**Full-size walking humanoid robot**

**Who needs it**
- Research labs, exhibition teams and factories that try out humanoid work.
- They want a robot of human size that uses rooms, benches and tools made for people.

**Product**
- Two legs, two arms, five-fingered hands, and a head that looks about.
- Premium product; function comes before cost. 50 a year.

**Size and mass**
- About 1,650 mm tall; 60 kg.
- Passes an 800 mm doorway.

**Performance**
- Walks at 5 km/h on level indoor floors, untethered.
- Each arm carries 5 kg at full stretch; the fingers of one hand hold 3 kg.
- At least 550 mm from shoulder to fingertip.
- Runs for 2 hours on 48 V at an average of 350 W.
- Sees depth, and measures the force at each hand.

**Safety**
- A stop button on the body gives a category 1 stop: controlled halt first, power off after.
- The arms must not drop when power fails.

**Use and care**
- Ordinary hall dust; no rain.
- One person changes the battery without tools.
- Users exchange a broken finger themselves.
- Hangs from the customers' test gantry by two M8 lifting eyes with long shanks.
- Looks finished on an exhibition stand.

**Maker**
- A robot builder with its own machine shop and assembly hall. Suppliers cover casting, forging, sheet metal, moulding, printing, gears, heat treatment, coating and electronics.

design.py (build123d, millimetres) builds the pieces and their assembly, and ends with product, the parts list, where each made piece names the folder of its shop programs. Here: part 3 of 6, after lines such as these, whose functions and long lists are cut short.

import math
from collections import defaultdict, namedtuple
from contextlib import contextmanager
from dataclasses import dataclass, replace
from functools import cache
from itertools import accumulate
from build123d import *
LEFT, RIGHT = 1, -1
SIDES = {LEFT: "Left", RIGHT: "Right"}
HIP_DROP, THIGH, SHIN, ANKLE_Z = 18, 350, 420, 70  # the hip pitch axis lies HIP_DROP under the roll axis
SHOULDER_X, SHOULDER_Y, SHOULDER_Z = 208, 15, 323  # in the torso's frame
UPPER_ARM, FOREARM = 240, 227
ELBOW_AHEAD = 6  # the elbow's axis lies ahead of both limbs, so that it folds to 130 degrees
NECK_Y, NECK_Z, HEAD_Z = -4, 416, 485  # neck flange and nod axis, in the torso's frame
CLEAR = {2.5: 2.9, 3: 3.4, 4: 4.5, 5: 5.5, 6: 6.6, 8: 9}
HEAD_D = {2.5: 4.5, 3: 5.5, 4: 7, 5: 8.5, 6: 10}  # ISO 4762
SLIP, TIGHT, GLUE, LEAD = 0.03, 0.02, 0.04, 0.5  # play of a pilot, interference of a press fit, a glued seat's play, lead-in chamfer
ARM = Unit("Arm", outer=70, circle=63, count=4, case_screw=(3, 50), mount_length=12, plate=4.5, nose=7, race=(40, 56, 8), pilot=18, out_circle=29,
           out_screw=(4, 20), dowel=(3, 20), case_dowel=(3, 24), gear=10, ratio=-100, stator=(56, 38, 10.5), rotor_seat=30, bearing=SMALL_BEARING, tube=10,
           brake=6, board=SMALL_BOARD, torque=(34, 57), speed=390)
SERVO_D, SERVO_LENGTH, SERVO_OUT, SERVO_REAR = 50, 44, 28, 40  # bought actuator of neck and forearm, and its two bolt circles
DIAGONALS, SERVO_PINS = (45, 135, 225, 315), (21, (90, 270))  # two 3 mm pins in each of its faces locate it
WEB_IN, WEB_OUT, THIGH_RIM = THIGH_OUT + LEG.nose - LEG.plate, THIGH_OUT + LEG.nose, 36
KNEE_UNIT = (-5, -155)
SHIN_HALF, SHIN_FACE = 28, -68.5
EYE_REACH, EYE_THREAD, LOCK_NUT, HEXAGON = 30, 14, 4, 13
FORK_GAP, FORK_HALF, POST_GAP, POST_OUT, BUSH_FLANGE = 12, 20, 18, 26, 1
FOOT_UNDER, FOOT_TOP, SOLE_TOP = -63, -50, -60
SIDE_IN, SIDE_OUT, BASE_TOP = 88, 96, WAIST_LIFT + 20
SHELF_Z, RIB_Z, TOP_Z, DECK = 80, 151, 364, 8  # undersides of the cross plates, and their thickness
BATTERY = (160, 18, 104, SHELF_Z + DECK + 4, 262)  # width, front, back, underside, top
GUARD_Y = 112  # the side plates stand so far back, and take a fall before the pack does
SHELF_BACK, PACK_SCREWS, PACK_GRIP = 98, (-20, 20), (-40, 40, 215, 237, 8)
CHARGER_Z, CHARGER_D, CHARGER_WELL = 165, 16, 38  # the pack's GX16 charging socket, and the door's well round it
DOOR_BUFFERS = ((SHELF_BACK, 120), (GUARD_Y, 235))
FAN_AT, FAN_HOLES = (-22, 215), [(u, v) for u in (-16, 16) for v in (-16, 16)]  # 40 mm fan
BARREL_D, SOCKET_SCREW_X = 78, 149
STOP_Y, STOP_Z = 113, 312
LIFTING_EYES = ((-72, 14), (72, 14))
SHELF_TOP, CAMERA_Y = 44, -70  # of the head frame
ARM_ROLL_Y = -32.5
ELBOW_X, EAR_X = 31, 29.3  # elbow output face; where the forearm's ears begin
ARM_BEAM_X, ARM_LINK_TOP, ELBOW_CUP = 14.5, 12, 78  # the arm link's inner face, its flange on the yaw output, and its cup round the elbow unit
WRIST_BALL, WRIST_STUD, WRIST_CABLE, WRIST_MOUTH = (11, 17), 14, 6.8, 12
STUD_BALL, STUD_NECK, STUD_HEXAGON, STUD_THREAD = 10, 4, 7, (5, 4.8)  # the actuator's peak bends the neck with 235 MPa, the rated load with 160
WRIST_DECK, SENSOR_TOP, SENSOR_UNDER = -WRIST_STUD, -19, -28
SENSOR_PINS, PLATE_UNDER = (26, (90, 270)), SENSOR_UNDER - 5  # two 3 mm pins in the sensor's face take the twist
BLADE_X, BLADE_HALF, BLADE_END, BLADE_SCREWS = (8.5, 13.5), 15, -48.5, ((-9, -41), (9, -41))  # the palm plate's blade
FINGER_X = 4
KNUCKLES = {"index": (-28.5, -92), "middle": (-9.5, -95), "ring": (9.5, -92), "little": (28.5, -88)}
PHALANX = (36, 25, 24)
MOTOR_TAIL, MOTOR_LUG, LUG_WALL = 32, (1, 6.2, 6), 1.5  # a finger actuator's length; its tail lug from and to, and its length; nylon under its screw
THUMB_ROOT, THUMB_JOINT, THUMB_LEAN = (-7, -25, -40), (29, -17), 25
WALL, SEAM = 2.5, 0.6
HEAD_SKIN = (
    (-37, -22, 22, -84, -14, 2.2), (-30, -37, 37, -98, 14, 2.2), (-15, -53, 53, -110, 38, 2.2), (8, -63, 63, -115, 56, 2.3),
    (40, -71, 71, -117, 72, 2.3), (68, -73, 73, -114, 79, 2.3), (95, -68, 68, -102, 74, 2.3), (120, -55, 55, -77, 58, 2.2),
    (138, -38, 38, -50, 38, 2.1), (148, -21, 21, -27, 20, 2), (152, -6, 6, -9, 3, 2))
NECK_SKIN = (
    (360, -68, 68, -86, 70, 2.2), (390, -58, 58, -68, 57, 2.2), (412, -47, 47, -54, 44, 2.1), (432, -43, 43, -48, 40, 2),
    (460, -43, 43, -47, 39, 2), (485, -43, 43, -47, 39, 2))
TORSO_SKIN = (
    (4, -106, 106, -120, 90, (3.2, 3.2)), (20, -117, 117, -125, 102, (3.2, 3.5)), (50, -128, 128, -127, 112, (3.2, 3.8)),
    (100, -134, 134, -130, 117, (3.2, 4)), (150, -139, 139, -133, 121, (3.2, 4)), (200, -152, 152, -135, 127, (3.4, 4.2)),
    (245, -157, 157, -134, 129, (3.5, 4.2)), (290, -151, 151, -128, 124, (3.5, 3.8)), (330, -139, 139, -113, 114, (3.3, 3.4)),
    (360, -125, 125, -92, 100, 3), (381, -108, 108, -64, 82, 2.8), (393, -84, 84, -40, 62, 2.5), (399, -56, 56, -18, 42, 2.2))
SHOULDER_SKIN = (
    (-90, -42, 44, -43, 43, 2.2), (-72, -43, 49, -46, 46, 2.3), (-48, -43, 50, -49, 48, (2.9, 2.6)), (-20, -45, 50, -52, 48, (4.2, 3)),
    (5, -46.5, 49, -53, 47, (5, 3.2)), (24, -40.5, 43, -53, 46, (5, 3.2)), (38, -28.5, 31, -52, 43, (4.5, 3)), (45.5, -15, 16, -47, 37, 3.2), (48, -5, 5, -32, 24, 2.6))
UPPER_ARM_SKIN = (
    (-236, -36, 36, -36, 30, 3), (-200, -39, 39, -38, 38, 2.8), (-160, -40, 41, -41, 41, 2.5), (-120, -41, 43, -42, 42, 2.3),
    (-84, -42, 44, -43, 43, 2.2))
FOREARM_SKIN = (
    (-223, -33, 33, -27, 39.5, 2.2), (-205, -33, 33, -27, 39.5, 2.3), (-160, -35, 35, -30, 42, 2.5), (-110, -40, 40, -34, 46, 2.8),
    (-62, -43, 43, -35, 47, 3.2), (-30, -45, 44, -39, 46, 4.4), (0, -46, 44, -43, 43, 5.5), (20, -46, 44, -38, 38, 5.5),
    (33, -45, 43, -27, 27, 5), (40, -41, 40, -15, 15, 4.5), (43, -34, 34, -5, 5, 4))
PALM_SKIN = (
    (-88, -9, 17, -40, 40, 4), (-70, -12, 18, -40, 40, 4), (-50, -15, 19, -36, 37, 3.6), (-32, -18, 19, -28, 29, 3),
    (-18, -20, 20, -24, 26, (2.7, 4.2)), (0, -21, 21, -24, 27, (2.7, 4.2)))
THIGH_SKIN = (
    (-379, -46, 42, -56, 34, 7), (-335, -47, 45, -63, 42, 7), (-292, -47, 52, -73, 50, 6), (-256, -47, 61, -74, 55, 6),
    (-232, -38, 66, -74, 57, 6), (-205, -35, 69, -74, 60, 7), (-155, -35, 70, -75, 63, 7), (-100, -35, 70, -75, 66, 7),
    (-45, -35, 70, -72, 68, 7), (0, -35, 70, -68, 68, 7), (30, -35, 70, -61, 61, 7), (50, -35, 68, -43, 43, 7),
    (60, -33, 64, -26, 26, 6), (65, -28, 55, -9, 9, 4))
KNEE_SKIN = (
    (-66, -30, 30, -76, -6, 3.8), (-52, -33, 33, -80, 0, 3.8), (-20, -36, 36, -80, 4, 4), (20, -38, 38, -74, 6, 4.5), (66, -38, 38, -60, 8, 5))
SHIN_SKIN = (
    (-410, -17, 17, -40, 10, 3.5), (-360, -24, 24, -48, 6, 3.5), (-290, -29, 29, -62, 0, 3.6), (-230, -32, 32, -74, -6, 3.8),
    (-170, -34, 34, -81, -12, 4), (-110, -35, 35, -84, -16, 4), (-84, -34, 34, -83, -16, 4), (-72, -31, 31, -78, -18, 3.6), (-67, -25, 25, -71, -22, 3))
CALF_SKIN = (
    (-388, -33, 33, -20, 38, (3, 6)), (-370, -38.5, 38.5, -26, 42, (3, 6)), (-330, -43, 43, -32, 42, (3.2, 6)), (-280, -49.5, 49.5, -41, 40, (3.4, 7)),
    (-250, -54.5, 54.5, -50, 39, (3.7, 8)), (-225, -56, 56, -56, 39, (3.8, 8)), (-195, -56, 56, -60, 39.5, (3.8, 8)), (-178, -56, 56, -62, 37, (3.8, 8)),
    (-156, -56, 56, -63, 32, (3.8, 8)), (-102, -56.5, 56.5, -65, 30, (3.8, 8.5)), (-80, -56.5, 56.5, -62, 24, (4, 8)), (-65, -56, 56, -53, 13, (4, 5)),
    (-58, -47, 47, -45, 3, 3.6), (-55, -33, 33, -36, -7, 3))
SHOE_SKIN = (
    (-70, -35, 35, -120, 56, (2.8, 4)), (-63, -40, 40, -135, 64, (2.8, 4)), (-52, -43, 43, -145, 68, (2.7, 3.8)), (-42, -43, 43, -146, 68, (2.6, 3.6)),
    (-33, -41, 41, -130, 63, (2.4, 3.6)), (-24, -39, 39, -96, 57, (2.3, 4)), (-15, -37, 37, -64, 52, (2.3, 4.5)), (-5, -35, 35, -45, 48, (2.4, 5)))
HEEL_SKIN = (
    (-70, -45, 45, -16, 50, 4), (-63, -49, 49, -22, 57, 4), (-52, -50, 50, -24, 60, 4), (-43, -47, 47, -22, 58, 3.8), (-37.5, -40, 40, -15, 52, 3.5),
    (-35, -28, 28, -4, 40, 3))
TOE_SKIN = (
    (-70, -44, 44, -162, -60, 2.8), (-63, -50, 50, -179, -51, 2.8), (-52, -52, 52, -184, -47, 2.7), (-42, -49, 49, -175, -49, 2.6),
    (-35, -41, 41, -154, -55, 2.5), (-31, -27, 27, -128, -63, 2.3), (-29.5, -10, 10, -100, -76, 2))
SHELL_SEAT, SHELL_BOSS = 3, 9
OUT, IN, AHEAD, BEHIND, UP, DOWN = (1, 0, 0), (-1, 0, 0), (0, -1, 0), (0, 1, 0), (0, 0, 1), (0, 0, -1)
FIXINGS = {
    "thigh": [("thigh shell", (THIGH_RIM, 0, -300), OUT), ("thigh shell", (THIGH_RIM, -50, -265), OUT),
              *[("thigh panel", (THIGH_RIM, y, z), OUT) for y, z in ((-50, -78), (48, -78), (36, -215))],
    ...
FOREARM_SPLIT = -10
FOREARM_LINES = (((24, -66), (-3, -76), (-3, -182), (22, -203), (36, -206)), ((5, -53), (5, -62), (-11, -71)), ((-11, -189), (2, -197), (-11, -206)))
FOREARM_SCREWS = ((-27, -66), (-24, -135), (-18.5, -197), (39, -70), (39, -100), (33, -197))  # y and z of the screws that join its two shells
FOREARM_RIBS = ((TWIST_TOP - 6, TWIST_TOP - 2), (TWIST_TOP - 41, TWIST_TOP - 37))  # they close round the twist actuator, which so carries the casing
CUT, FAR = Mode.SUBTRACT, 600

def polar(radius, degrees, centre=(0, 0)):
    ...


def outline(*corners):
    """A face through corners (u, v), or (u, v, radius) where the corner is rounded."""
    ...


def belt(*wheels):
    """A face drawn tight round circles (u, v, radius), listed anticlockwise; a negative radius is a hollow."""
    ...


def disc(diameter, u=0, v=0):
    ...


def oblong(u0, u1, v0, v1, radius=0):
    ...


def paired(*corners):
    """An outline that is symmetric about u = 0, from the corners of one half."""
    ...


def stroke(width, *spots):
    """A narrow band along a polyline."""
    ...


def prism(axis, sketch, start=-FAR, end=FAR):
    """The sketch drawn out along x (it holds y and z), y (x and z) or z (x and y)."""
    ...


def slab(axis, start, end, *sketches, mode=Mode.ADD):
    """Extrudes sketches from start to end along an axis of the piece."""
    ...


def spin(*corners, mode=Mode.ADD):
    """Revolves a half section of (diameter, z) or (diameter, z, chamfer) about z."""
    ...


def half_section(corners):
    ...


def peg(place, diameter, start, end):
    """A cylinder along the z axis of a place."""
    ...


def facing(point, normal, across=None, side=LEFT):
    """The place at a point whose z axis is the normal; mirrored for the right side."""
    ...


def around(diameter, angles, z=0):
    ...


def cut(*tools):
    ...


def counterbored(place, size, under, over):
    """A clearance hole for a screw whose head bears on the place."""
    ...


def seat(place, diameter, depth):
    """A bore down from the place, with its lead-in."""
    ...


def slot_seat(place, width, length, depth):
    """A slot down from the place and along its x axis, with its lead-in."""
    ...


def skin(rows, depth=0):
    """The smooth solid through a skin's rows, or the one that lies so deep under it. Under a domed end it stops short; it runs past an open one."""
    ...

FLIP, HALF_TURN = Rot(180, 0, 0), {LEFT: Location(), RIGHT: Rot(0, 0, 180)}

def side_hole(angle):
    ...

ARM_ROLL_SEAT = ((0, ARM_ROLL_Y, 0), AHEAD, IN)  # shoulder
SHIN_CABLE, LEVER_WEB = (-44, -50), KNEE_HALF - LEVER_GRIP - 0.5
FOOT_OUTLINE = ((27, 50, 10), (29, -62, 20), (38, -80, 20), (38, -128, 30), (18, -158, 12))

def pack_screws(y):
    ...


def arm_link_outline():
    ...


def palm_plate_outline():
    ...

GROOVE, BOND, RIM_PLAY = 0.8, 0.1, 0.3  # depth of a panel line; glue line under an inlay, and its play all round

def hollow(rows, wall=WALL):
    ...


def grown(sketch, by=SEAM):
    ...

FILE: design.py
def both(sketch):
    """A sketch and its mirror image about u = 0."""
    return [sketch, sketch.mirror(Plane.YZ)]


def fixings(shell, *links, sides=(LEFT,)):
    """The places on the frame where that shell's screws go in."""
    return [facing(point, way, side=side) for link in links for name, point, way in FIXINGS[link] if name == shell for side in sides]


def bosses(inside, places, reach=130):
    """Screw bosses from the frame out to the wall, counterbored from outside."""
    add([solid for place in places for solid in (peg(place, SHELL_BOSS, 0, reach) & inside).solids()])
    cut(*[counterbored(place * Pos(0, 0, SHELL_SEAT), 2.5, SHELL_SEAT + 1, reach) for place in places])


def engrave(rows, depth, *tools):
    """Sinks what lies within the tools so deep into the skin."""
    cut(*[list((tool - skin(rows, depth)).solids()) for tool in tools])


def emboss(rows, height, *tools):
    """Raises what lies within the tools so high out of the skin."""
    add([solid for tool in tools for solid in ((tool & skin(rows, -height)) - skin(rows, 1.2)).solids()])


def inlay(rows, depth, proud, region):
    """What fills a recess of that depth, less its glue line."""
    add(region & skin(rows, -proud))
    cut(skin(rows, depth - BOND))


def strip_seat(place, length):
    """A flat pocket for a pale strip."""
    add(place * prism("z", oblong(-length / 2 - 2, length / 2 + 2, -5, 5, 2), -5, -1.5))
    cut(place * prism("z", grown(strip_outline(length), RIM_PLAY), -2 - BOND, 8))


def strip_outline(length):
    return oblong(-length / 2, length / 2, -3, 3, 1.5)


def make_pale_strip(length):
    with BuildPart() as strip:
        slab("z", -2, 0.5, strip_outline(length))
    return strip.part


# Head. Outlines are (y, z) seen from the side, or (x, z) seen from the front

CROWN = outline((-130, 64), (-78, 70, 10), (-70, 88, 20), (-30, 117, 40), (15, 125, 60), (90, 108), (90, 170), (-130, 170))
RIM = outline((-130, -31), (-96, -30, 20), (-53, -3, 12), (-57, 60, 60), (-40, 96, 40), (-14, 118), (-14, 170), (-130, 170))
VISOR = paired((26, -17, 60), (52, 1, 10), (59, 36, 60), (61, 90))
EAR_AT, EAR_D, EAR_SEAT = (-19, 56), 58, 66


def neck_room():
    return [peg(Rot(lean, 0, 0), 92, -120, 4) for lean in (-36, 0, 30)]


def make_crown():
    with BuildPart() as crown:
        add(hollow(HEAD_SKIN) & prism("x", CROWN))
        engrave(HEAD_SKIN, GROOVE, prism("x", stroke(1.4, (-130, 75), (-88, 79), (-79, 94), (-36, 124))))
        engrave(HEAD_SKIN, 1.2, prism("x", stroke(8, (-76.5, 66), (-70, 86), (-31, 115), (-8, 121))))
        bosses(skin(HEAD_SKIN, 1.3), fixings("crown", "head"))
    return crown.part

def make_face_rim():
    with BuildPart() as rim:
        add(hollow(HEAD_SKIN, 4.5) & prism("x", RIM - grown(CROWN)))
        emboss(HEAD_SKIN, 1.2, prism("y", grown(VISOR, 4) - grown(VISOR, -1), -140, -40) & prism("x", grown((RIM - grown(CROWN)).face(), -0.5)))
        cut(prism("y", grown(VISOR, -3), -140, -40), *neck_room())
        engrave(HEAD_SKIN, 2.1, prism("y", VISOR, -140, -40))
        for way in SIDES:
            add(prism("z", oblong(*sorted((way * 39, way * 80)), -64.5, -55.5), SHELF_TOP, SHELF_TOP + SHELL_SEAT) & skin(HEAD_SKIN, 3))
        cut([peg(place, CLEAR[2.5], -1, 5) for place in fixings("face rim", "head")])
    return rim.part


def make_visor():
    with BuildPart() as visor:
        inlay(HEAD_SKIN, 2.1, 0, prism("y", grown(VISOR, -RIM_PLAY), -140, -40))
        cut(prism("x", grown(CROWN)), prism("x", oblong(-140, 0, 72, 100)))
    return visor.part


@cache
def make_left_helmet_half():
    ear = facing((0, *EAR_AT), OUT)
    with BuildPart() as half:
        add(hollow(HEAD_SKIN) & prism("x", oblong(-130, 100, -60, 160) - grown(RIM) - grown(CROWN), SEAM / 2, 90))
        add(peg(ear, EAR_D + 5, EAR_SEAT - 2.5, 90) & skin(HEAD_SKIN, 1.2))
        bosses(skin(HEAD_SKIN, 1.2), fixings("helmet half 1", "head"), 30)
        add(peg(ear, 6, EAR_SEAT - 8, EAR_SEAT))
        cut(peg(ear, EAR_D + 1.2, EAR_SEAT, 90), peg(ear, 1.7, 0, 90), *neck_room())
        engrave(HEAD_SKIN, GROOVE, *[prism("z", stroke(2, (-1, y), (10, y + 2), (19, y + 9)), -50, -25) for y in (-90, -85.5)])
    return half.part


def make_right_helmet_half():
    return mirror(make_left_helmet_half(), Plane.YZ)


def make_ear():
    """Hides the helmet's screws, and is held by one of its own."""
    with BuildPart() as ear:
        spin((2.5, 0), (EAR_D, 0), (EAR_D, 4, 1.5), (EAR_D - 14, 7), (22, 8.5), (20, 7.3), (18, 8.6), (4.6, 9), (4.6, 2.5), (2.5, 2.5))
        slab("z", 4, 9, oblong(-24.5, -22.5, -9, 9, 0.9), mode=CUT)
    return ear.part


@cache
def make_left_neck_cover():
    deck = TOP_Z + DECK
    with BuildPart() as cover:
        add(hollow(NECK_SKIN) & prism("x", outline((-100, 361), (-35, 361), (-35, deck + 0.3), (100, deck + 0.3), (100, HEAD_Z - 1), (-100, HEAD_Z - 1)), SEAM / 2, 99))
        bosses(skin(NECK_SKIN, 1.2), fixings("neck cover", "top")[1:], 60)
    return cover.part


def make_right_neck_cover():
    return mirror(make_left_neck_cover(), Plane.YZ)


# Torso

SILVER = paired((57, 171, 6), (81, 210), (103, 190, 30), (138, 150, 10), (180, 150), (180, 420))
ARMHOLE = outline((100, 420), (102, 372, 40), (118, 318, 90), (150, 270, 20), (180, 266), (180, 420))
FLANK = outline((124, 160), (101, 100, 60), (98, 0), (180, 0), (180, 160))
ARCH = paired((49, 180, 6), (73, 214, 3), (36, 231, 130))
FRONT_HALF = outline((-150, 0), (70, 0), (70, 290), (2, 290), (2, 420), (-150, 420))
DOOR = paired((180, 0), (180, 150), (100, 150, 10), (100, 268, 10))
BELLY_STRIP, CHEST_STRIP = 24, 50
BELLY_STRIP_AT = ((49, -125.8, 76), (0.12, -1, -0.05), UP)
CHEST_STRIP_AT = ((135.2, -101.6, 228), (0.76, -0.65, -0.08), (0.12, 0.02, 1))
VENT = [(-58 + 12 * column + 6 * (row % 2), 194 + 9 * row) for row in range(6) for column in range(8) if column >= row // 2]
AIR_BOX_X = SIDE_OUT + 14
STOP_SEAT = ((0, STOP_Y + 9, STOP_Z), BEHIND)


def upper_torso():
    return prism("y", SILVER.cut(*both(grown(ARMHOLE))).face())


def air_box(side):
    """Leads a fan's air to the vent beside it, so that fresh air is drawn in round the waist."""
    box = prism("x", oblong(-65, 39, 187, 246, 8), *sorted((side * AIR_BOX_X, side * 180)))
    room = prism("x", oblong(-63, 37, 189, 244, 6), *sorted((side * (AIR_BOX_X + 2), side * 190)))
    return box.cut(room, peg(facing((0, *FAN_AT), OUT, side=side), 38, 0, 180)) & skin(TORSO_SKIN, 1.2)


def make_chest():
    with BuildPart() as chest:
        add(hollow(TORSO_SKIN) & upper_torso() & prism("x", FRONT_HALF))
        emboss(TORSO_SKIN, 1.5, prism("z", paired((27, -92, 45), (53, -62, 50), (63, -20), (63, 1)), 340, 420))
        cut(skin(NECK_SKIN, -SEAM))
        brow = outline((-82, 216), (-40, 236, 140), (40, 236, 140), (82, 216), (80, 225), (40, 246, 150), (-40, 246, 150), (-80, 225))
        engrave(TORSO_SKIN, 1.2, prism("y", ARCH, -150, -100), prism("y", brow, -150, -100))
        lines = both(stroke(1.6, (118, 280), (89, 233))) + both(oblong(-5, 5, -17, 17, 2).moved(Pos(100, 338) * Rot(0, 0, 16)))
        seam = stroke(1.8, (-104, 199), (-46, 178), (72, 178))
        engrave(TORSO_SKIN, GROOVE, *[prism("y", line, -150, -50) for line in lines], prism("x", seam, 100, 180), prism("x", seam, -180, -100))
        collar = both(stroke(2, (52, -69), (84, -78))) + both(stroke(2, (54, -52), (97, -58)))
        engrave(TORSO_SKIN, GROOVE, *[prism("z", line, 340, 420) for line in collar])
        bosses(skin(TORSO_SKIN, 1.2), fixings("chest", "side", sides=SIDES) + fixings("chest", "top"))
        for side in SIDES:
            add(air_box(side))
            cut([peg(facing((0, y, z), OUT, side=side), 4.5, AIR_BOX_X + 10, 180) for y, z in VENT])
            strip_seat(facing(*CHEST_STRIP_AT, side), CHEST_STRIP)
    return chest.part


def make_chest_arch():
    with BuildPart() as arch:
        inlay(TORSO_SKIN, 1.2, 0.6, prism("y", grown(ARCH, -RIM_PLAY), -150, -100))
    return arch.part


def make_belly():
    with BuildPart() as belly:
        add(hollow(TORSO_SKIN) & prism("y", oblong(-130, 130, 10, 220).cut(grown(SILVER), *both(grown(FLANK))).face(), -150, -40))
        engrave(TORSO_SKIN, 1.2, *[prism("y", line, -150, -100) for line in both(stroke(7, (60, 176), (52, 138), (49, 92), (49, 4)))])
        bosses(skin(TORSO_SKIN, 1.5), fixings("belly", "rib"), 30)
        for side in SIDES:
            strip_seat(facing(*BELLY_STRIP_AT, side), BELLY_STRIP)
    return belly.part


@cache
def make_left_flank():
    arch = outline((-92, -10), (-86, 54, 30), (0, 56, 200), (56, 42, 40), (72, -10))
    scooped = (skin(TORSO_SKIN) - prism("x", arch, 104, 200)) - (skin(TORSO_SKIN, WALL) - prism("x", grown(arch, WALL + 1.2), 104 - WALL, 200))
    with BuildPart() as flank:
        add(scooped & prism("y", (FLANK & oblong(0, 200, 10, 200)).face() - grown(SILVER)))
        engrave(TORSO_SKIN, 1.2, prism("x", stroke(3, (-110, 106), (120, 102)), 90, 180), prism("x", stroke(2, (-84, 60), (-60, 67), (0, 65), (58, 52)), 90, 180))
        bosses(skin(TORSO_SKIN, 1.5), fixings("flank", "side"))
    return flank.part


def make_right_flank():
    return mirror(make_left_flank(), Plane.YZ)


def make_back():
    stop = facing(*STOP_SEAT)
    with BuildPart() as back:
        seen = oblong(-170, 170, 100, 420).cut(*both(grown(ARMHOLE)), *both(grown((FLANK - SILVER).face())), grown(DOOR)).face()
        add(hollow(TORSO_SKIN) & prism("y", seen, 0, 150) & prism("x", oblong(0, 150, 0, 420) - grown(FRONT_HALF)))
        cut(skin(NECK_SKIN, -SEAM))
        bosses(skin(TORSO_SKIN, 1.2), fixings("back", "side", sides=SIDES) + fixings("back", "top"))
        add(peg(stop, 36, -10, 0))
        cut(peg(stop, 16.2, -20, 1), peg(stop, 30, -20, -3), [peg(Pos(x, y, TOP_Z), 13, 0, 50) for x, y in LIFTING_EYES])
    return back.part


def make_battery_door():
    """Is screwed to the pack, and comes out with it. It has wells for the grip, the charging socket and the thumb screws; in a fall its buffers meet the side plates."""
    inside, floor, charger = skin(TORSO_SKIN, 1.2), BATTERY[2] + RIM_PLAY, facing((0, BATTERY[2], CHARGER_Z), BEHIND)
    well = belt(*[(x, SHELF_Z + DECK / 2, 20) for x in PACK_SCREWS])
    with BuildPart() as door:
        add(hollow(TORSO_SKIN) & prism("y", (DOOR & oblong(-170, 170, 5, 300)).face().cut(*both(grown(FLANK))).face(), 40, 150))
        bosses(inside, fixings("door", "pack"), 40)
        add([peg(facing(((SIDE_IN + SIDE_OUT) / 2, y, z), BEHIND, side=side), SHELL_BOSS, RIM_PLAY, 40) & inside for y, z in DOOR_BUFFERS for side in SIDES])
        add(prism("y", oblong(-43, 43, 212, 240, 11), GUARD_Y + 6, 150) & inside)
        add([prism("y", grown(well, 2), floor, 150) & inside, peg(charger, CHARGER_WELL + 4, RIM_PLAY, 40) & inside])
        cut(prism("y", oblong(*PACK_GRIP), BATTERY[2], 150), prism("y", well, floor + 2, 150), peg(charger, CHARGER_WELL, 0, 40))
        cut([peg(place, 9, 0, 3) for place in pack_screws(BATTERY[2])])
    return door.part


def socket_screws(side=LEFT):
    seat_radius = BARREL_D / 2 + SHELL_SEAT
    return [facing(tuple(Vector(SOCKET_SCREW_X, SHOULDER_Y, SHOULDER_Z) + Vector(way) * seat_radius), way, side=side) for way in (UP, BEHIND)]


@cache
def make_left_shoulder_socket():
    """The dark corner of the torso, and the cone that runs from it to the shoulder."""
    axis = facing((0, SHOULDER_Y, SHOULDER_Z), OUT)
    turned = lambda *corners: axis * Solid.revolve(half_section(corners), 360, Axis.Z)
    with BuildPart() as socket:
        add(hollow(TORSO_SKIN) & prism("y", ARMHOLE))
        add(turned((0, 107), (112, 107), (104, 130), (90, 150), (90, 152), (86, 152), (86, 156, 1), (0, 156)))
        cut(turned((0, 100), (107, 100), (107, 107), (99, 130), (88.4, 145), (BARREL_D + 0.5, 145), (BARREL_D + 0.5, 160), (0, 160)))
        cut(*[counterbored(place, 2.5, 4, 10) for place in socket_screws()])
    return socket.part


def make_right_shoulder_socket():
    return mirror(make_left_shoulder_socket(), Plane.YZ)


# Arms

CAP_Y, HOOD_R = -46, 40
SHOULDER_HEM = -89
SHOULDER_CAP = belt((0, 1, 35), (0, -24, 28))


@cache
def shoulder_shell():
    """The ball of the shoulder with its flat cap, slotted over the top for the saddle."""
    slot = outline((0, 0), polar(90, -9), (90, 90), (-90, 90), polar(110, 226))
    outer = skin(SHOULDER_SKIN) & prism("x", oblong(CAP_Y, 99, SHOULDER_HEM, 99))
    return outer - (skin(SHOULDER_SKIN, WALL) & prism("x", oblong(CAP_Y + WALL, 99, -99, 99))) - prism("y", slot, -31, 25)


def shoulder_half(name, y0, y1):
    with BuildPart() as shell:
        add(shoulder_shell() & prism("x", oblong(y0, y1, -99, 99)))
        bosses(skin(SHOULDER_SKIN, 1.2) & prism("x", oblong(CAP_Y + 1, 99, -99, 99)), fixings(name, "arm yoke", "arm yaw"), 30)
        engrave(SHOULDER_SKIN, GROOVE, prism("x", oblong(-70, 70, -72.5, -71.5)), prism("x", stroke(1.4, (-44, -34), (-28, -27), (42, -27)), 20, 70))
        if y0 < CAP_Y:
            slab("y", CAP_Y, CAP_Y + GROOVE, SHOULDER_CAP - grown(SHOULDER_CAP, -1.4), mode=CUT)
    return shell.part


@cache
def make_left_shoulder_front():
    return shoulder_half("shoulder front", -99, -SEAM / 2)


def make_right_shoulder_front():
    return mirror(make_left_shoulder_front(), Plane.YZ)


@cache
def make_left_shoulder_back():
    return shoulder_half("shoulder back", SEAM / 2, 99)


def make_right_shoulder_back():
    return mirror(make_left_shoulder_back(), Plane.YZ)


def hood_screws(side=LEFT):
    return [facing(*ARM_ROLL_SEAT, side) * side_hole(angle) * Pos(0, 0, 2.2) for angle in (180, 180 + side * 90)]


@cache
def make_left_shoulder_hood():
    """Closes the shoulder's slot; it stands still on the roll unit."""
    with BuildPart() as hood:
        slab("y", ARM_ROLL_Y + ARM.nose + 0.3, 27, (disc(2 * HOOD_R) - disc(ARM.outer)) & outline((0, 0), polar(70, -25), (70, 70), polar(70, 133)))
        cut(*[counterbored(place, 2.5, 3, 5) for place in hood_screws()])
    return hood.part


def make_right_shoulder_hood():
    return mirror(make_left_shoulder_hood(), Plane.YZ)


def elbow_scoop(by=0):
    """The front of the upper arm gives way to the folded forearm."""
    return prism("x", grown(outline((-70, -140), (-41, -162, 20), (-21, -181, 14), (-24, -205, 20), (-50, -228), (-70, -228)), by + 0.01))


@cache
def upper_arm_shell():
    elbow = (-ELBOW_AHEAD, -UPPER_ARM)
    ears = disc(89, *elbow) + outline((14, -211), (-60, -149), (-60, -260), (14, -260))
    shell = (skin(UPPER_ARM_SKIN) - elbow_scoop()) - (skin(UPPER_ARM_SKIN, WALL) - elbow_scoop(WALL))
    return shell.cut(prism("x", disc(ARM.outer + 1.2, *elbow)), prism("x", ears.face(), EAR_X - SEAM, 60), prism("x", ears.face(), -60, SEAM - EAR_X),
                     prism("x", oblong(-60, 60, SHOULDER_HEM - SEAM, 0)))


PANEL_SPLIT = -8
ARM_PANEL = outline((-60, -60), (-60, -146), (-31, -172, 15), (60, -178), (60, -60))
PANEL_PINS, CUFF_PINS, SEAM_PIN = ((34.5, -128), (-34.5, -128), (33, -166)), ((32, -184), (30, -200)), (3.5, 6)  # they key both to the outer shell
SEAM_HOLE, SEAM_SLOT = 3.8, 4.5  # the first pin of each stands in a round hole, the others in slots of this length that point to it


def seam_lugs(spots, width, start, end, inside):
    """Bosses along x at a shell's seam, each run out to the wall."""
    return [prism("x", belt((y, z, width / 2), (y + math.copysign(20, y), z, width / 2)), start, end) & inside for y, z in spots]


def upper_arm_lugs(spots, start, end):
    add(seam_lugs(spots, 7, start, end, skin(UPPER_ARM_SKIN, 1.2) - elbow_scoop(1.2)))


def seam_pins(spots):
    upper_arm_lugs(spots, PANEL_SPLIT - 6, PANEL_SPLIT)
    add([facing((PANEL_SPLIT - 1, y, z), OUT) * make_dowel(SEAM_PIN[0], SEAM_PIN[1] + 1) for y, z in spots])


@cache
def make_left_upper_arm_shell():
    with BuildPart() as shell:
        add(upper_arm_shell() & prism("x", oblong(-70, 70, -260, 0), PANEL_SPLIT, 70))
        bosses(skin(UPPER_ARM_SKIN, 1.2), fixings("upper arm shell", "arm link"), 30)
        slab("x", ARM_BEAM_X - 0.5, EAR_X, oblong(-44, 0, -240, -196), grown(arm_link_outline(), 0.5) & oblong(-60, 60, -300, -196), mode=CUT)
        upper_arm_lugs(PANEL_PINS + CUFF_PINS, PANEL_SPLIT, PANEL_SPLIT + SEAM_PIN[1] + 2)
        for (y, z), *others in (PANEL_PINS, CUFF_PINS):
            cut(seat(facing((PANEL_SPLIT, y, z), IN), SEAM_HOLE, SEAM_PIN[1] + 2))
            cut(*[slot_seat(facing((PANEL_SPLIT, u, v), IN, (0, y - u, z - v)), SEAM_HOLE, SEAM_SLOT, SEAM_PIN[1] + 2) for u, v in others])
    return shell.part


def make_right_upper_arm_shell():
    return mirror(make_left_upper_arm_shell(), Plane.YZ)


@cache
def make_left_upper_arm_panel():
    with BuildPart() as panel:
        add(upper_arm_shell() & prism("x", ARM_PANEL, -70, PANEL_SPLIT - SEAM))
        engrave(UPPER_ARM_SKIN, GROOVE, prism("x", stroke(1.4, (34, -171), (-27, -166), (-36, -150), (-37, -104), (-30, -98), (36, -98)), -70, -12))
        bosses(skin(UPPER_ARM_SKIN, 1.2), fixings("upper arm panel", "arm link"), 70)
        seam_pins(PANEL_PINS)
    return panel.part


def make_right_upper_arm_panel():
    return mirror(make_left_upper_arm_panel(), Plane.YZ)


@cache
def make_left_upper_arm_cuff():
    with BuildPart() as cuff:
        add(upper_arm_shell() & prism("x", oblong(-70, 70, -260, -140) - grown(ARM_PANEL), -70, PANEL_SPLIT - SEAM))
        bosses(skin(UPPER_ARM_SKIN, 1.2), fixings("upper arm cuff", "arm link"), 70)
        seam_pins(CUFF_PINS)
    return cuff.part


def make_right_upper_arm_cuff():
    return mirror(make_left_upper_arm_cuff(), Plane.YZ)


@cache
def forearm_shell():
    notch = outline((-70, 70), (-70, -55), (-25, -55), (25, -42), (60, -4), (60, 70))
    mouth = paired((EAR_X, -55, 9), (EAR_X, 70))
    shell = hollow(FOREARM_SKIN).cut(prism("x", notch) & prism("y", mouth), prism("x", oblong(-70, 70, -260, 9 - FOREARM)))
    return shell - (prism("x", oblong(-70, 70, -210.6, -209.4)) - skin(FOREARM_SKIN, GROOVE))


def forearm_screws():
    return [facing((FOREARM_SPLIT, y, z), IN) for y, z in FOREARM_SCREWS]


def forearm_lugs(width, start, end):
    return seam_lugs(FOREARM_SCREWS, width, start, end, skin(FOREARM_SKIN, 1.2))


def forearm_ribs(start, end, room):
    return [solid for rib in FOREARM_RIBS for solid in (prism("z", oblong(start, end, -70, 70) - room, *rib) & skin(FOREARM_SKIN, 1.2)).solids()]


@cache
def make_left_forearm_shell():
    with BuildPart() as shell:
        add(forearm_shell() & prism("x", oblong(-70, 70, -260, 70), FOREARM_SPLIT, 70))
        engrave(FOREARM_SKIN, GROOVE, *[prism("y", stroke(1.4, *line), -60, 0) for line in FOREARM_LINES])
        bosses(skin(FOREARM_SKIN, 1.2), fixings("forearm shell", "forearm link"), 20)
        add(forearm_lugs(6, FOREARM_SPLIT, FOREARM_SPLIT + 10))
        add(forearm_ribs(FOREARM_SPLIT, 70, belt(*[(x, ELBOW_AHEAD, (SERVO_D + 0.1) / 2) for x in (0, -40)])))
        cut([peg(place, 1.7, -8.5, 0) for place in forearm_screws()], prism("x", oblong(-3, 4, -198, -102, 3.4), 10, 60))
    return shell.part


def make_right_forearm_shell():
    return mirror(make_left_forearm_shell(), Plane.YZ)


@cache
def make_left_forearm_cover():
    with BuildPart() as cover:
        add(forearm_shell() & prism("x", oblong(-70, 70, -260, 70), -70, FOREARM_SPLIT - SEAM))
        add(forearm_lugs(7, -60, FOREARM_SPLIT))
        add(forearm_ribs(-70, FOREARM_SPLIT - SEAM, disc(SERVO_D + 0.1, 0, ELBOW_AHEAD)))
        cut([peg(place, 2.5, -1, 3) for place in forearm_screws()], [peg(place, 4.6, 2.5, 60) for place in forearm_screws()])
    return cover.part


def make_right_forearm_cover():
    return mirror(make_left_forearm_cover(), Plane.YZ)


# Hands. A finger's frames have y for their hinge; it curls toward -x

TONGUE, CHEEK_R, FORK_DEPTH, FINGER_HALF, SQUARE_PIN = 5, 7.5, 7.3, 8.4, 4
PIN_GLUE, THUMB_LEAD_X = 0.1, THUMB_ROOT[0] + 7.4  # play of a pin that is glued into nylon; where the thumb's lead runs along the palm
# A crossed link in a segment joins the link before it to the next one, so that each joint follows the one before; 150 N at the most
LINK_ARM, LINK_ANGLE, LINK_PIN, LINK_EYE, LINK_THICK = 5, 45, 2, 1.9, 1.5  # its pins stand so far from their hinges, and so far round toward the hand
LINK_Y, LINK_PLAY = (3.6, -LINK_THICK / 2), 0.25  # the first link lies beside the actuator's head, the second in the middle
THUMB_OPEN, FINGER_HUB = (35, 27), 6.6  # the thumb's two joints open so far past straight


def square_hole(play=0):
    half = (SQUARE_PIN + play) / 2
    return oblong(-half, half, -half, half)


def thumb_motor_seat(side=LEFT):
    """The swing actuator lies across the palm, its tail toward the little finger."""
    return facing(THUMB_ROOT, BEHIND, IN, side)


def lug_screw(wall=LUG_WALL):
    """The one screw that holds a finger actuator, in the actuator's frame."""
    return facing((MOTOR_LUG[1] + wall, 0, MOTOR_TAIL + MOTOR_LUG[2] / 2), OUT)


def motor_room(place):
    start, end, length = MOTOR_LUG
    return [place * prism("y", oblong(-6.2, 6.2, -8, MOTOR_TAIL + 0.2), -TONGUE - 0.2, TONGUE + 0.2),
            place * prism("y", oblong(start - 0.2, end, MOTOR_TAIL, MOTOR_TAIL + length + 0.2), -3.2, 3.2), *counterbored(place * lug_screw(), 2.5, LUG_WALL, 20)]


PALM_PLUGS = ((0, (0.5, -0.85, 0)), (-13, IN), (3, IN))


def blade_screws(side=LEFT):
    return [facing((BLADE_X[1] + 3, y, z), OUT, side=side) for y, z in BLADE_SCREWS]


@cache
def make_left_palm():
    x, y, z = THUMB_ROOT
    with BuildPart() as palm:
        add(skin(PALM_SKIN) & prism("x", oblong(-60, 60, -100, -0.5)))
        engrave(PALM_SKIN, 0.6, prism("y", stroke(1, (13, -30), (11, -50), (12, -79))), *[peg(facing((0, y, -14), way), 3.5, 0, 40) for y, way in PALM_PLUGS])
        cut(skin(PALM_SKIN, 2) & prism("x", oblong(-60, 60, SENSOR_UNDER, 10)))
        for across, knuckle in KNUCKLES.values():
            cut(motor_room(Pos(FINGER_X, across, knuckle)), prism("x", oblong(across - 9.5, across + 9.5, -110, knuckle + 8.2)))
        cut(motor_room(thumb_motor_seat()), prism("z", belt((x, y, 8.2), (-40, y + 22, 4), (-40, -60, 4), (x + 6, -60, 4)), z - 9, z + 9))
        slab("z", PLATE_UNDER, 0, grown(palm_plate_outline(), 0.1), mode=CUT)
        slab("z", BLADE_END - 0.5, 0, oblong(BLADE_X[0] - 0.15, BLADE_X[1], -BLADE_HALF - 0.1, BLADE_HALF + 0.1, 0.8), mode=CUT)
        cut(*[counterbored(place, 4, 9.5, 10) for place in blade_screws()], prism("z", oblong(-3, 4, -9.5, 4, 2.5), -62, 0))
        cut(prism("x", oblong(-33, 33, -64, -53, 3), -2, FINGER_X + MOTOR_LUG[0]), prism("y", oblong(x, THUMB_LEAD_X + 1.5, z - 1.5, z + 1.5), y, 0))
    return palm.part


def make_right_palm():
    return mirror(make_left_palm(), Plane.YZ)


def link_pin(way, turn=0):
    """The (x, z) of a link's pin from its hinge: -1 on the pad's side, in the piece before the hinge; 1 on the back, in the piece after it."""
    x, z = polar(LINK_ARM, LINK_ANGLE - turn)
    return way * x, z


def link_length(length):
    return math.hypot(length, 2 * link_pin(1)[0])


def follows(length, turn):
    """How far the next joint has closed when a segment of that length has closed so far."""
    x, z = link_pin(-1, turn)
    apart = math.hypot(x, z + length)
    swing = math.acos((apart**2 + LINK_ARM**2 - link_length(length) ** 2) / (2 * apart * LINK_ARM))
    return LINK_ANGLE - math.degrees(math.atan2(z + length, x) - swing)


def make_finger_link(length):
    """It is bowed round the hinge pin at each end."""
    span, hollow = link_length(length), LINK_EYE + 1
    end = lambda at, way: [(at - way * 6, -way * 3, -hollow), (at - way * 3.9, -way * 3, -hollow), (at, 0, LINK_EYE), (at - way * 6, 0, LINK_EYE)]
    with BuildPart() as link:
        slab("z", 0, LINK_THICK, belt(*end(0, -1), *end(span, 1)))
        cut([peg(Pos(x, 0), LINK_PIN + GLUE, 0, LINK_THICK) for x in (0, span)])
    return link.part


def knuckle_fork(*holes):
    """Rounds a segment's root, slots it for the tongue before it, and makes the holes through its cheeks."""
    cut(prism("y", oblong(-12, 12, 0, 12) - disc(2 * CHEEK_R)), prism("y", oblong(-12, 12, -FORK_DEPTH, 12), -TONGUE - 0.25, TONGUE + 0.25))
    slab("y", -9, 9, *holes, mode=CUT)


def follower_holes(opens=0):
    return disc(3 + PIN_GLUE), disc(LINK_PIN + PIN_GLUE, *link_pin(1, opens))


def make_phalanx(length, driven):
    """A finger segment: a fork at its root, a tongue at its end, and a channel for its link. The first is driven through a square pin, and anchors the second link."""
    side, middle = ((y - LINK_PLAY, y + LINK_THICK + LINK_PLAY) for y in LINK_Y)
    channel, end = (side[0], TONGUE + 0.25) if driven else middle, oblong(-9, 9, -length - 9, 8 - length)
    pin = LINK_PIN / 2 + 0.3  # the back of the tongue gives way to the pin that crosses it
    sweep = belt((*link_pin(1, -3), pin), (0, -9, 0), (9, -9, 0), (9, 7, 0)) - disc(2 * (LINK_ARM - pin))
    with BuildPart() as segment:
        slab("z", 8 - length, CHEEK_R, oblong(-CHEEK_R, CHEEK_R, -FINGER_HALF, FINGER_HALF, 4.5))
        knuckle_fork(*([square_hole(PIN_GLUE)] if driven else follower_holes()))
        slab("y", -TONGUE, TONGUE, belt((0, -length, 6.5), (6.5, 9 - length, 0), (-6.5, 9 - length, 0)))
        slab("y", *channel, belt((-4, 0, 3.6), (4, -length, 3.6)), end, mode=CUT)
        slab("y", -TONGUE, TONGUE, disc(3.3, 0, -length), Pos(0, -length) * sweep, mode=CUT)
        if driven:
            slab("y", *middle, end, mode=CUT)
            slab("y", -TONGUE, TONGUE, Pos(0, -length) * disc(LINK_PIN + PIN_GLUE, *link_pin(-1)), mode=CUT)
    return segment.part


FINGERTIP_SKIN = ((-PHALANX[2], -2, 1, -2, 2, 2), (-22, -5, 3.5, -5, 5, 2.1), (-17, -6.8, 5.8, -7.2, 7.2, 2.4), (-9, -7.5, 7.2, -8.2, 8.2, 2.9),
                  (0, -7.6, 7.6, -8.4, 8.4, 3.2), (9, -7.6, 7.6, -8.4, 8.4, 3.2))


def make_fingertip(opens=0):
    with BuildPart() as tip:
        add(skin(FINGERTIP_SKIN))
        knuckle_fork(*follower_holes(opens))
    return tip.part


THUMB_SKIN = ((8.2, -8, 8, -8.6, 8.6, 3.2), (16, -9, 9.5, -10, 10, 3), (26, -9, 9.5, -10, 10, 3), (33, -8.2, 9.5, -8.8, 8.8, 2.9), (38, -3.5, 8.6, -6.6, 6.6, 2.9),
              (40.5, 0.5, 6, -3.5, 3.5, 2.3), (41, 2.2, 4.2, -1.2, 1.2, 2))
THUMB_KNUCKLE = Pos(THUMB_JOINT[0], 0, THUMB_JOINT[1]) * Rot(0, -THUMB_LEAN, 0)  # in the thumb base's frame, whose x points away from the swing axis


def make_thumb_base():
    """Swings on a square pin about z, and holds the actuator that bends the thumb."""
    with BuildPart() as base:
        slab("z", -8.5, 8.5, belt((0, 0, CHEEK_R), (18, -7, 0), (18, 7, 0)))
        slab("z", -TONGUE - 0.25, TONGUE + 0.25, oblong(-12, 10.5, -12, 12), mode=CUT)
        add(THUMB_KNUCKLE * skin(THUMB_SKIN))
        slab("z", -9, 9, square_hole(PIN_GLUE), mode=CUT)
        cut(motor_room(THUMB_KNUCKLE), peg(facing((0, 0, 0), OUT), 5, 0, 18))
    return base.part


def make_square_pin():
    with BuildPart() as pin:
        slab("y", -FINGER_HALF, FINGER_HALF, square_hole())
    return pin.part


# Legs

THIGH_SIDE = outline((-99, 99), (-99, -288), (-58, -291, 14), (-24, -377, 10), (22, -377, 22), (22, -290, 20), (56, -252), (99, -252), (99, 99))
THIGH_PANEL, PANEL_X = outline((-99, 99), (-99, -220), (-64, -241, 14), (99, -252), (99, 99)), 43.6
THIGH_BARE = outline((-60, 99), (-60, -116), (-15, -94, 40), (THIGH_RIM + SEAM, -74, 26), (THIGH_RIM + SEAM, 99))  # where the frame's drum shows
THIGH_REAR_Y = 26
INNER_R, INNER_FRONT = 65, -68
INNER_COVER = belt((*KNEE_UNIT, INNER_R), (INNER_FRONT, -256, 0), (50, -256, 0))
INNER_X, INNER_NOTCHES = -47, range(-240, -170, 33)
KNEE_DUCT = (-55, -30, -258, -284)  # the knee cable's guide: x and y of the cable, top, bottom


@cache
def make_left_thigh_shell():
    x, y, top, bottom = KNEE_DUCT
    with BuildPart() as shell:
        add(hollow(THIGH_SKIN) & prism("x", THIGH_SIDE))
        cut(prism("x", grown(THIGH_PANEL), PANEL_X - SEAM, 99), prism("y", THIGH_BARE), prism("x", grown(INNER_COVER), -99, -11),
            prism("x", oblong(THIGH_REAR_Y, 99, -295, 99), -99, PANEL_X), prism("x", oblong(-99, 99, -SEAM, 99)), prism("y", oblong(-39.4, 39.4, -400, -291, 8), -99, 10))
        slab("z", bottom, top, outline((-45.5, y - 26), (-51, y - 24, 3), (-52, y - 12, 3), (x - 8, y - 8, 5), (x - 8, y + 8, 5), (-52, y + 12, 3), (-51, 22, 3), (-45.5, 24)))
        cut(peg(facing((x, y, bottom), (0.45, 0, 1), AHEAD), 11.5, -8, 44), peg(facing((0, 0, -THIGH), IN), 24, 0, 60), peg(facing((0, 16, bottom + 4), IN), 4, 49.5, 60))
        engrave(THIGH_SKIN, 1.2, *[prism("y", oblong(-42, -31, z - 1.5, z + 1.5), -99, -58) for z in (top - 4, bottom + 2)])
        bosses(skin(THIGH_SKIN, 1.2), fixings("thigh shell", "thigh"), 30)
    return shell.part


def make_right_thigh_shell():
    return mirror(make_left_thigh_shell(), Plane.YZ)


@cache
def make_left_thigh_trim():
    """The thigh shell's tip, round the top of the hip."""
    with BuildPart() as trim:
        add(hollow(THIGH_SKIN) & prism("x", oblong(-99, 0, 0, 99), THIGH_RIM + SEAM, PANEL_X - BOND))  # a piece of its own, for the printer's room
    return trim.part


def make_right_thigh_trim():
    return mirror(make_left_thigh_trim(), Plane.YZ)


@cache
def make_left_thigh_panel():
    with BuildPart() as panel:
        add(hollow(THIGH_SKIN) & prism("x", THIGH_PANEL, PANEL_X, 99))
        engrave(THIGH_SKIN, GROOVE, prism("x", stroke(1.6, (-36, 44), (-54, 10), (-58, -100), (-56, -214), (-48, -226), (44, -232)), 50, 99))
        bosses(skin(THIGH_SKIN, 1.2), fixings("thigh panel", "thigh"), 40)
    return panel.part


def make_right_thigh_panel():
    return mirror(make_left_thigh_panel(), Plane.YZ)


@cache
def make_left_thigh_back():
    with BuildPart() as back:
        add(hollow(THIGH_SKIN) & prism("x", outline((THIGH_REAR_Y + SEAM, -284), (58, -245), (99, -245), (99, -70), (THIGH_REAR_Y + SEAM, -70)), -11, PANEL_X - SEAM))
        bosses(skin(THIGH_SKIN, 1.2), fixings("thigh back", "thigh"), 30)
    return back.part

def make_right_thigh_back():
    return mirror(make_left_thigh_back(), Plane.YZ)


@cache
def make_left_thigh_inner_cover():
    """Covers the knee's crank and rod."""
    def tray(sketch, start, edge):
        solid = prism("x", sketch, start, WEB_IN + 2)
        return solid.fillet(edge, [e for e in solid.faces().sort_by(Axis.X)[0].edges() if e.center().Z > -255])

    outer, room = tray(INNER_COVER, INNER_X, 9), tray(belt((*KNEE_UNIT, INNER_R - WALL), (INNER_FRONT + WALL, -262, 0), (50 - WALL, -262, 0)), INNER_X + WALL, 9 - WALL)
    with BuildPart() as cover:
        add(outer)
        under = tray(belt((*KNEE_UNIT, INNER_R - 1.2), (INNER_FRONT + 1.2, -262, 0), (48, -262, 0)), INNER_X + 1.2, 9 - 1.2)
        cut(*[prism("x", oblong(-80, INNER_FRONT + 8, z - 1.5, z + 1.5), -60, -25) - under for z in INNER_NOTCHES])
        cut(room, prism("x", oblong(-99, 99, -300, 0), WEB_IN - 0.3, 10), prism("z", belt((-37, 17, 6), (-25, 20, 6)), -125, -80), prism("x", oblong(KNEE_DUCT[1] - 6, KNEE_DUCT[1] + 6, -270, -246, 5.9)))
        slab("x", INNER_X, INNER_X + GROOVE, stroke(1.6, (-50, -136), (-22, -144), (12, -144), (40, -134)), mode=CUT)
        bosses(outer, fixings("thigh inner cover", "thigh"), 40)
    return cover.part


def make_right_thigh_inner_cover():
    return mirror(make_left_thigh_inner_cover(), Plane.YZ)


KNEE_PAD = paired((20, -21, 14), (28, 61, 5))


def make_knee_cap():
    with BuildPart() as cap:
        add(hollow(KNEE_SKIN) & prism("x", outline((-99, -65), (-50, -65), (-34, -36, 10), (-27, 0, 40), (-27, 65), (-99, 65))))
        add(skin(KNEE_SKIN, 1.2) & prism("x", oblong(-99, -46, 62.5, 65)))
        slab("y", -48.5, -46, oblong(-30, 30, 63, 72, 1))
        slab("x", -50, 50, belt((*SHIN_CABLE, 7), (0, SHIN_CABLE[1], 7)), mode=CUT)
        add([peg(facing((0, -60, z), AHEAD), SHELL_BOSS, 0, 30) & skin(KNEE_SKIN, 1.8) for z in (-5, -48)])
        bosses(skin(KNEE_SKIN, 1.2), fixings("knee cap", "shin"), 30)
        engrave(KNEE_SKIN, 1.2, prism("y", grown(KNEE_PAD, 2.5), -99, -45))
    return cap.part


def make_knee_pad():
    with BuildPart() as pad:
        inlay(KNEE_SKIN, 1.2, 1.5, prism("y", KNEE_PAD, -99, -45))
    return pad.part


SHIN_FRONT = outline((-99, -60), (-99, -408), (-19.5, -408), (-37, -290), (-46, -232), (-62, -236), (-64, -60))
SHIN_STRIP = paired((8, -404, 2), (12, -266, 7))


def make_shin_shell():
    with BuildPart() as shell:
        add(hollow(SHIN_SKIN) & prism("x", SHIN_FRONT))
        add(skin(SHIN_SKIN) & prism("x", oblong(-99, -65.5, -69.5, -60)))
        bosses(skin(SHIN_SKIN, 1.2), fixings("shin shell", "shin"), 30)
        engrave(SHIN_SKIN, 1.2, prism("y", SHIN_STRIP, -99, -30))
    return shell.part


def make_shin_strip():
    with BuildPart() as strip:
        inlay(SHIN_SKIN, 1.2, 0.3, prism("y", grown(SHIN_STRIP, -RIM_PLAY), -99, -30))
    return strip.part


@cache
def make_left_calf_cover():
    with BuildPart() as cover:
        add(hollow(CALF_SKIN) & prism("x", outline((-99, -387), (8, -387, 10), (16, -370, 10), (99, -360), (99, 0), (-99, 0)), SEAM / 2, 99))
        cut(skin(SHIN_SKIN, -SEAM) & prism("x", oblong(-99, -14, -420, -200)), prism("x", oblong(-99, -30, -240, 0), -1, 35.6),
            prism("x", oblong(-99, 23, -92, 0), -1, SHIN_HALF + SEAM))
        engrave(CALF_SKIN, GROOVE, prism("x", stroke(1.6, (-52, -190), (-44, -164), (-28, -162), (-14, -192), (4, -330)), 30, 99),
                prism("x", stroke(1.6, (-42, -68), (-26, -88), (-24, -118), (-34, -156)), 40, 99))
        bosses(skin(CALF_SKIN, 1.2), fixings("calf cover 1", "shin"), 40)
    return cover.part


def make_right_calf_cover():
    return mirror(make_left_calf_cover(), Plane.YZ)


HEEL_BLOCK = outline((-44, -61), (-30, -35, 14), (90, -33), (90, -61))
HEEL_Y, COLLAR_Z = -22, -10


def shoe_skin(depth=0):
    return skin(SHOE_SKIN, depth) + skin(TOE_SKIN, depth) + skin(HEEL_SKIN, depth)


@cache
def shoe_shell():
    return (shoe_skin() - shoe_skin(WALL)) & prism("x", outline((-200, SOLE_TOP + 0.2), (99, SOLE_TOP + 0.2), (99, -34), (18, COLLAR_Z, 40), (-200, COLLAR_Z)))


def make_shoe():
    with BuildPart() as shoe:
        add(shoe_shell() & prism("x", oblong(-200, HEEL_Y, -70, 0) - grown(HEEL_BLOCK)))
        engrave(TOE_SKIN, GROOVE, prism("x", stroke(1.4, (-190, -49), (-150, -51), (-118, -55))))
        engrave(TOE_SKIN, GROOVE, prism("z", stroke(1.4, (-40, -134), (-20, -145), (20, -145), (40, -134)), -46, 0))
        for way in SIDES:
            engrave(TOE_SKIN, GROOVE, prism("x", stroke(1.4, (-112, -32), (-96, -41), (-90, -57)), *sorted((way * 36, way * 60))))
            engrave(SHOE_SKIN, GROOVE, prism("x", stroke(1.4, (-56, -19), (-46, -27), (-20, -23)), *sorted((way * 20, way * 60))))
        bosses(skin(TOE_SKIN, 1.2), fixings("shoe", "foot"), 30)
    return shoe.part


def make_heel_collar():
    with BuildPart() as collar:
        add(shoe_shell() & prism("x", oblong(HEEL_Y + SEAM, 99, -70, 0) - grown(HEEL_BLOCK, BOND)))
        engrave(SHOE_SKIN, GROOVE, prism("x", stroke(1.4, (-30, -21), (-4, -27), (80, -28))))
    return collar.part


def make_heel_block():
    with BuildPart() as block:
        add(shoe_shell() & prism("x", HEEL_BLOCK))
        engrave(HEEL_SKIN, GROOVE, prism("x", stroke(1.6, (-4, -62), (0, -46), (40, -46))))
        bosses(skin(SHOE_SKIN, 1.2), fixings("heel block", "foot"), 30)
    return block.part


def sole_blank():
    return shoe_skin() & prism("x", oblong(-200, 99, -80, SOLE_TOP))


def sole_pocket():
    return prism("z", grown(paired(*FOOT_OUTLINE), 0.2), FOOT_UNDER, 0)


def make_sole():
    with BuildPart() as sole:
        add(sole_blank())
        cut(sole_pocket())
    return sole.part


# ---------------------------------------------------------------- bought parts


def make_screw(standard, size, length):
    """ISO 4762 cap screw, ISO 7380 button head, or a pan-head tapping screw."""
    tip = [(size, -length, 0.12 * size), (0, -length)]
    with BuildPart() as screw:
        if standard == "ISO4762":
            top = size
            spin((0, top), (HEAD_D[size], top, size / 10), (HEAD_D[size], 0), (size, 0), *tip)
        elif standard == "ISO7380":
            top = 0.55 * size
            spin((0, top), (0.9 * size, top), (1.7 * size, 0.25 * size), (1.9 * size, 0.08 * size), (1.9 * size, 0), (size, 0), *tip)
        else:
            top = 0.8 * size
            spin((0, top), (1.85 * size, top, 0.3 * size), (1.85 * size, 0), (size, 0), (size, 0.8 * size - length), (0.2 * size, -length), (0, -length))
        with BuildSketch(Plane.XY.offset(top)):
            RegularPolygon(0.38 * size, 6)
        extrude(amount=-top * 0.55, mode=CUT)
    return screw.part


def make_dowel(size, length):
    with BuildPart() as pin:
        spin((0, 0), (size, 0, size / 10), (size, length, size / 10), (0, length))
    return pin.part


def servo_threads(rear):
    return [(3, place, 8) for place in around(SERVO_REAR, DIAGONALS, -SERVO_LENGTH)] if rear else [(3, place, 7) for place in around(SERVO_OUT, DIAGONALS)]


def case_threads():
    return [(size, place * FLIP, depth) for size, place, depth in servo_threads(True)]


def thread_holes(threads):
    cut([peg(place, size, -depth, 0.01) for size, place, depth in threads])


def make_servo_case():
    with BuildPart() as case:
        spin((40.2, -2), (SERVO_D, -2, LEAD), (SERVO_D, -SERVO_LENGTH, LEAD), (8, -SERVO_LENGTH), (8, -9.1), (40.2, -9.1))
        thread_holes(case_threads())
        add([place * make_dowel(3, 6) for place in around(*SERVO_PINS, -SERVO_LENGTH - 3)])
    return case.part


def make_servo_output():
    with BuildPart() as output:
        spin((8, 0), (40, 0, LEAD), (40, -9), (8, -9))
        thread_holes(servo_threads(False))
        add([place * make_dowel(3, 6) for place in around(*SERVO_PINS, -3)])
    return output.part


def ball(radius, place=Location()):
    return place * Solid.make_sphere(radius)


WRIST_SOCKET, PUSHER_CASE = 6.3, 66
PUSHER_MOTOR = (13, 14, 62)  # its diameter, its distance from the screw, and where it ends


def wrist_socket(way):
    """An axial ball socket at the origin, open toward way."""
    cut(ball(STUD_BALL / 2 + 0.03), prism("z", disc(16), *sorted((way * 1.5, way * 9))))


def make_pusher_case():
    """The wrist's linear actuator hangs from the ball at its origin. Its motor and driver lie beside the screw, under the spur gears."""
    size, offset, end = PUSHER_MOTOR
    with BuildPart() as case:
        spin((0, -4), (7, -4), (7, -7), (13, -9.5), (13, -PUSHER_CASE, 1), (4.06, -PUSHER_CASE), (4.06, -22), (0, -22))
        slab("z", -17, -10, belt((0, 0, 6.4), (offset, 0, size / 2)))
        slab("z", -end, -17, disc(size, offset))
        add(ball(WRIST_SOCKET))
        wrist_socket(1)
    return case.part


def make_pusher_rod():
    with BuildPart() as rod:
        spin((0, 4), (6, 4), (6, 8), (4, 11), (4, 72), (0, 72))
        add(ball(WRIST_SOCKET))
        wrist_socket(-1)
    return rod.part


def make_wrist_stud():
    """Its ball is at the origin, and its M5 thread points to -z. Its neck is waisted; the hexagon that tightens it bears the bending."""
    (size, thread), collar, neck = STUD_THREAD, 4.5 - WRIST_STUD, STUD_NECK / 2
    with BuildPart() as stud:
        waist = outline((0, 0), (neck, 0), (neck, -6, 3), (STUD_HEXAGON / 2 - 0.1, collar), (0, collar))
        revolve(Plane.XZ * waist, Axis.Z)
        slab("z", -WRIST_STUD, collar, hexagon(STUD_HEXAGON))
        spin((0, -WRIST_STUD), (size, -WRIST_STUD), (size, -WRIST_STUD - thread, 0.4), (0, -WRIST_STUD - thread))
        add(ball(STUD_BALL / 2))
    return stud.part


def hexagon(across_flats):
    return outline(*[polar(across_flats / math.sqrt(3), angle) for angle in range(30, 390, 60)])


def make_ball_stud(j):
    """Of a rod end. Its ball is at the origin, and its M8 thread points to -z; the hexagon that tightens it bears the bending."""
    collar = 3.5 - j.reach
    with BuildPart() as stud:
        spin((0, 0), (j.neck, 0), (j.neck, collar + 0.8), (j.neck + 1.6, collar), (8, collar), (8, -j.reach - j.thread, LEAD), (0, -j.reach - j.thread))
        slab("z", -j.reach, collar, hexagon(HEXAGON))
        add(ball(j.ball / 2))
        slab("z", j.width / 2 + 1, j.ball, disc(j.ball + 1), mode=CUT)
    return stud.part


def make_rod_eye(j):
    """Its shank points to +z, and its ball's axis is x."""
    floor = EYE_REACH - EYE_THREAD + 0.5
    with BuildPart() as eye:
        slab("x", -j.width / 2, j.width / 2, disc(j.eye), oblong(-4.5, 4.5, 0, floor - 2))
        spin((0, floor - 5), (6, floor - 5), (12, floor - 1), (12, EYE_REACH), (8, EYE_REACH), (8, floor), (0, floor))
        cut(ball(j.ball / 2 + 0.03))
    return eye.part


def make_lock_nut():
    with BuildPart() as nut:
        slab("z", 0, LOCK_NUT, hexagon(HEXAGON) - disc(8))
    return nut.part


def make_flanged_bush(size, collar, wall=BUSH_FLANGE, length=9):
    """Its flange lies under z = 0."""
    outside, end = size + 2 * wall + 0.04, length - wall
    with BuildPart() as bush:
        spin((size + 0.03, -wall, 0.3), (collar, -wall), (collar, 0), (outside, 0), (outside, end, 0.3), (size + 0.03, end, 0.2))
    return bush.part
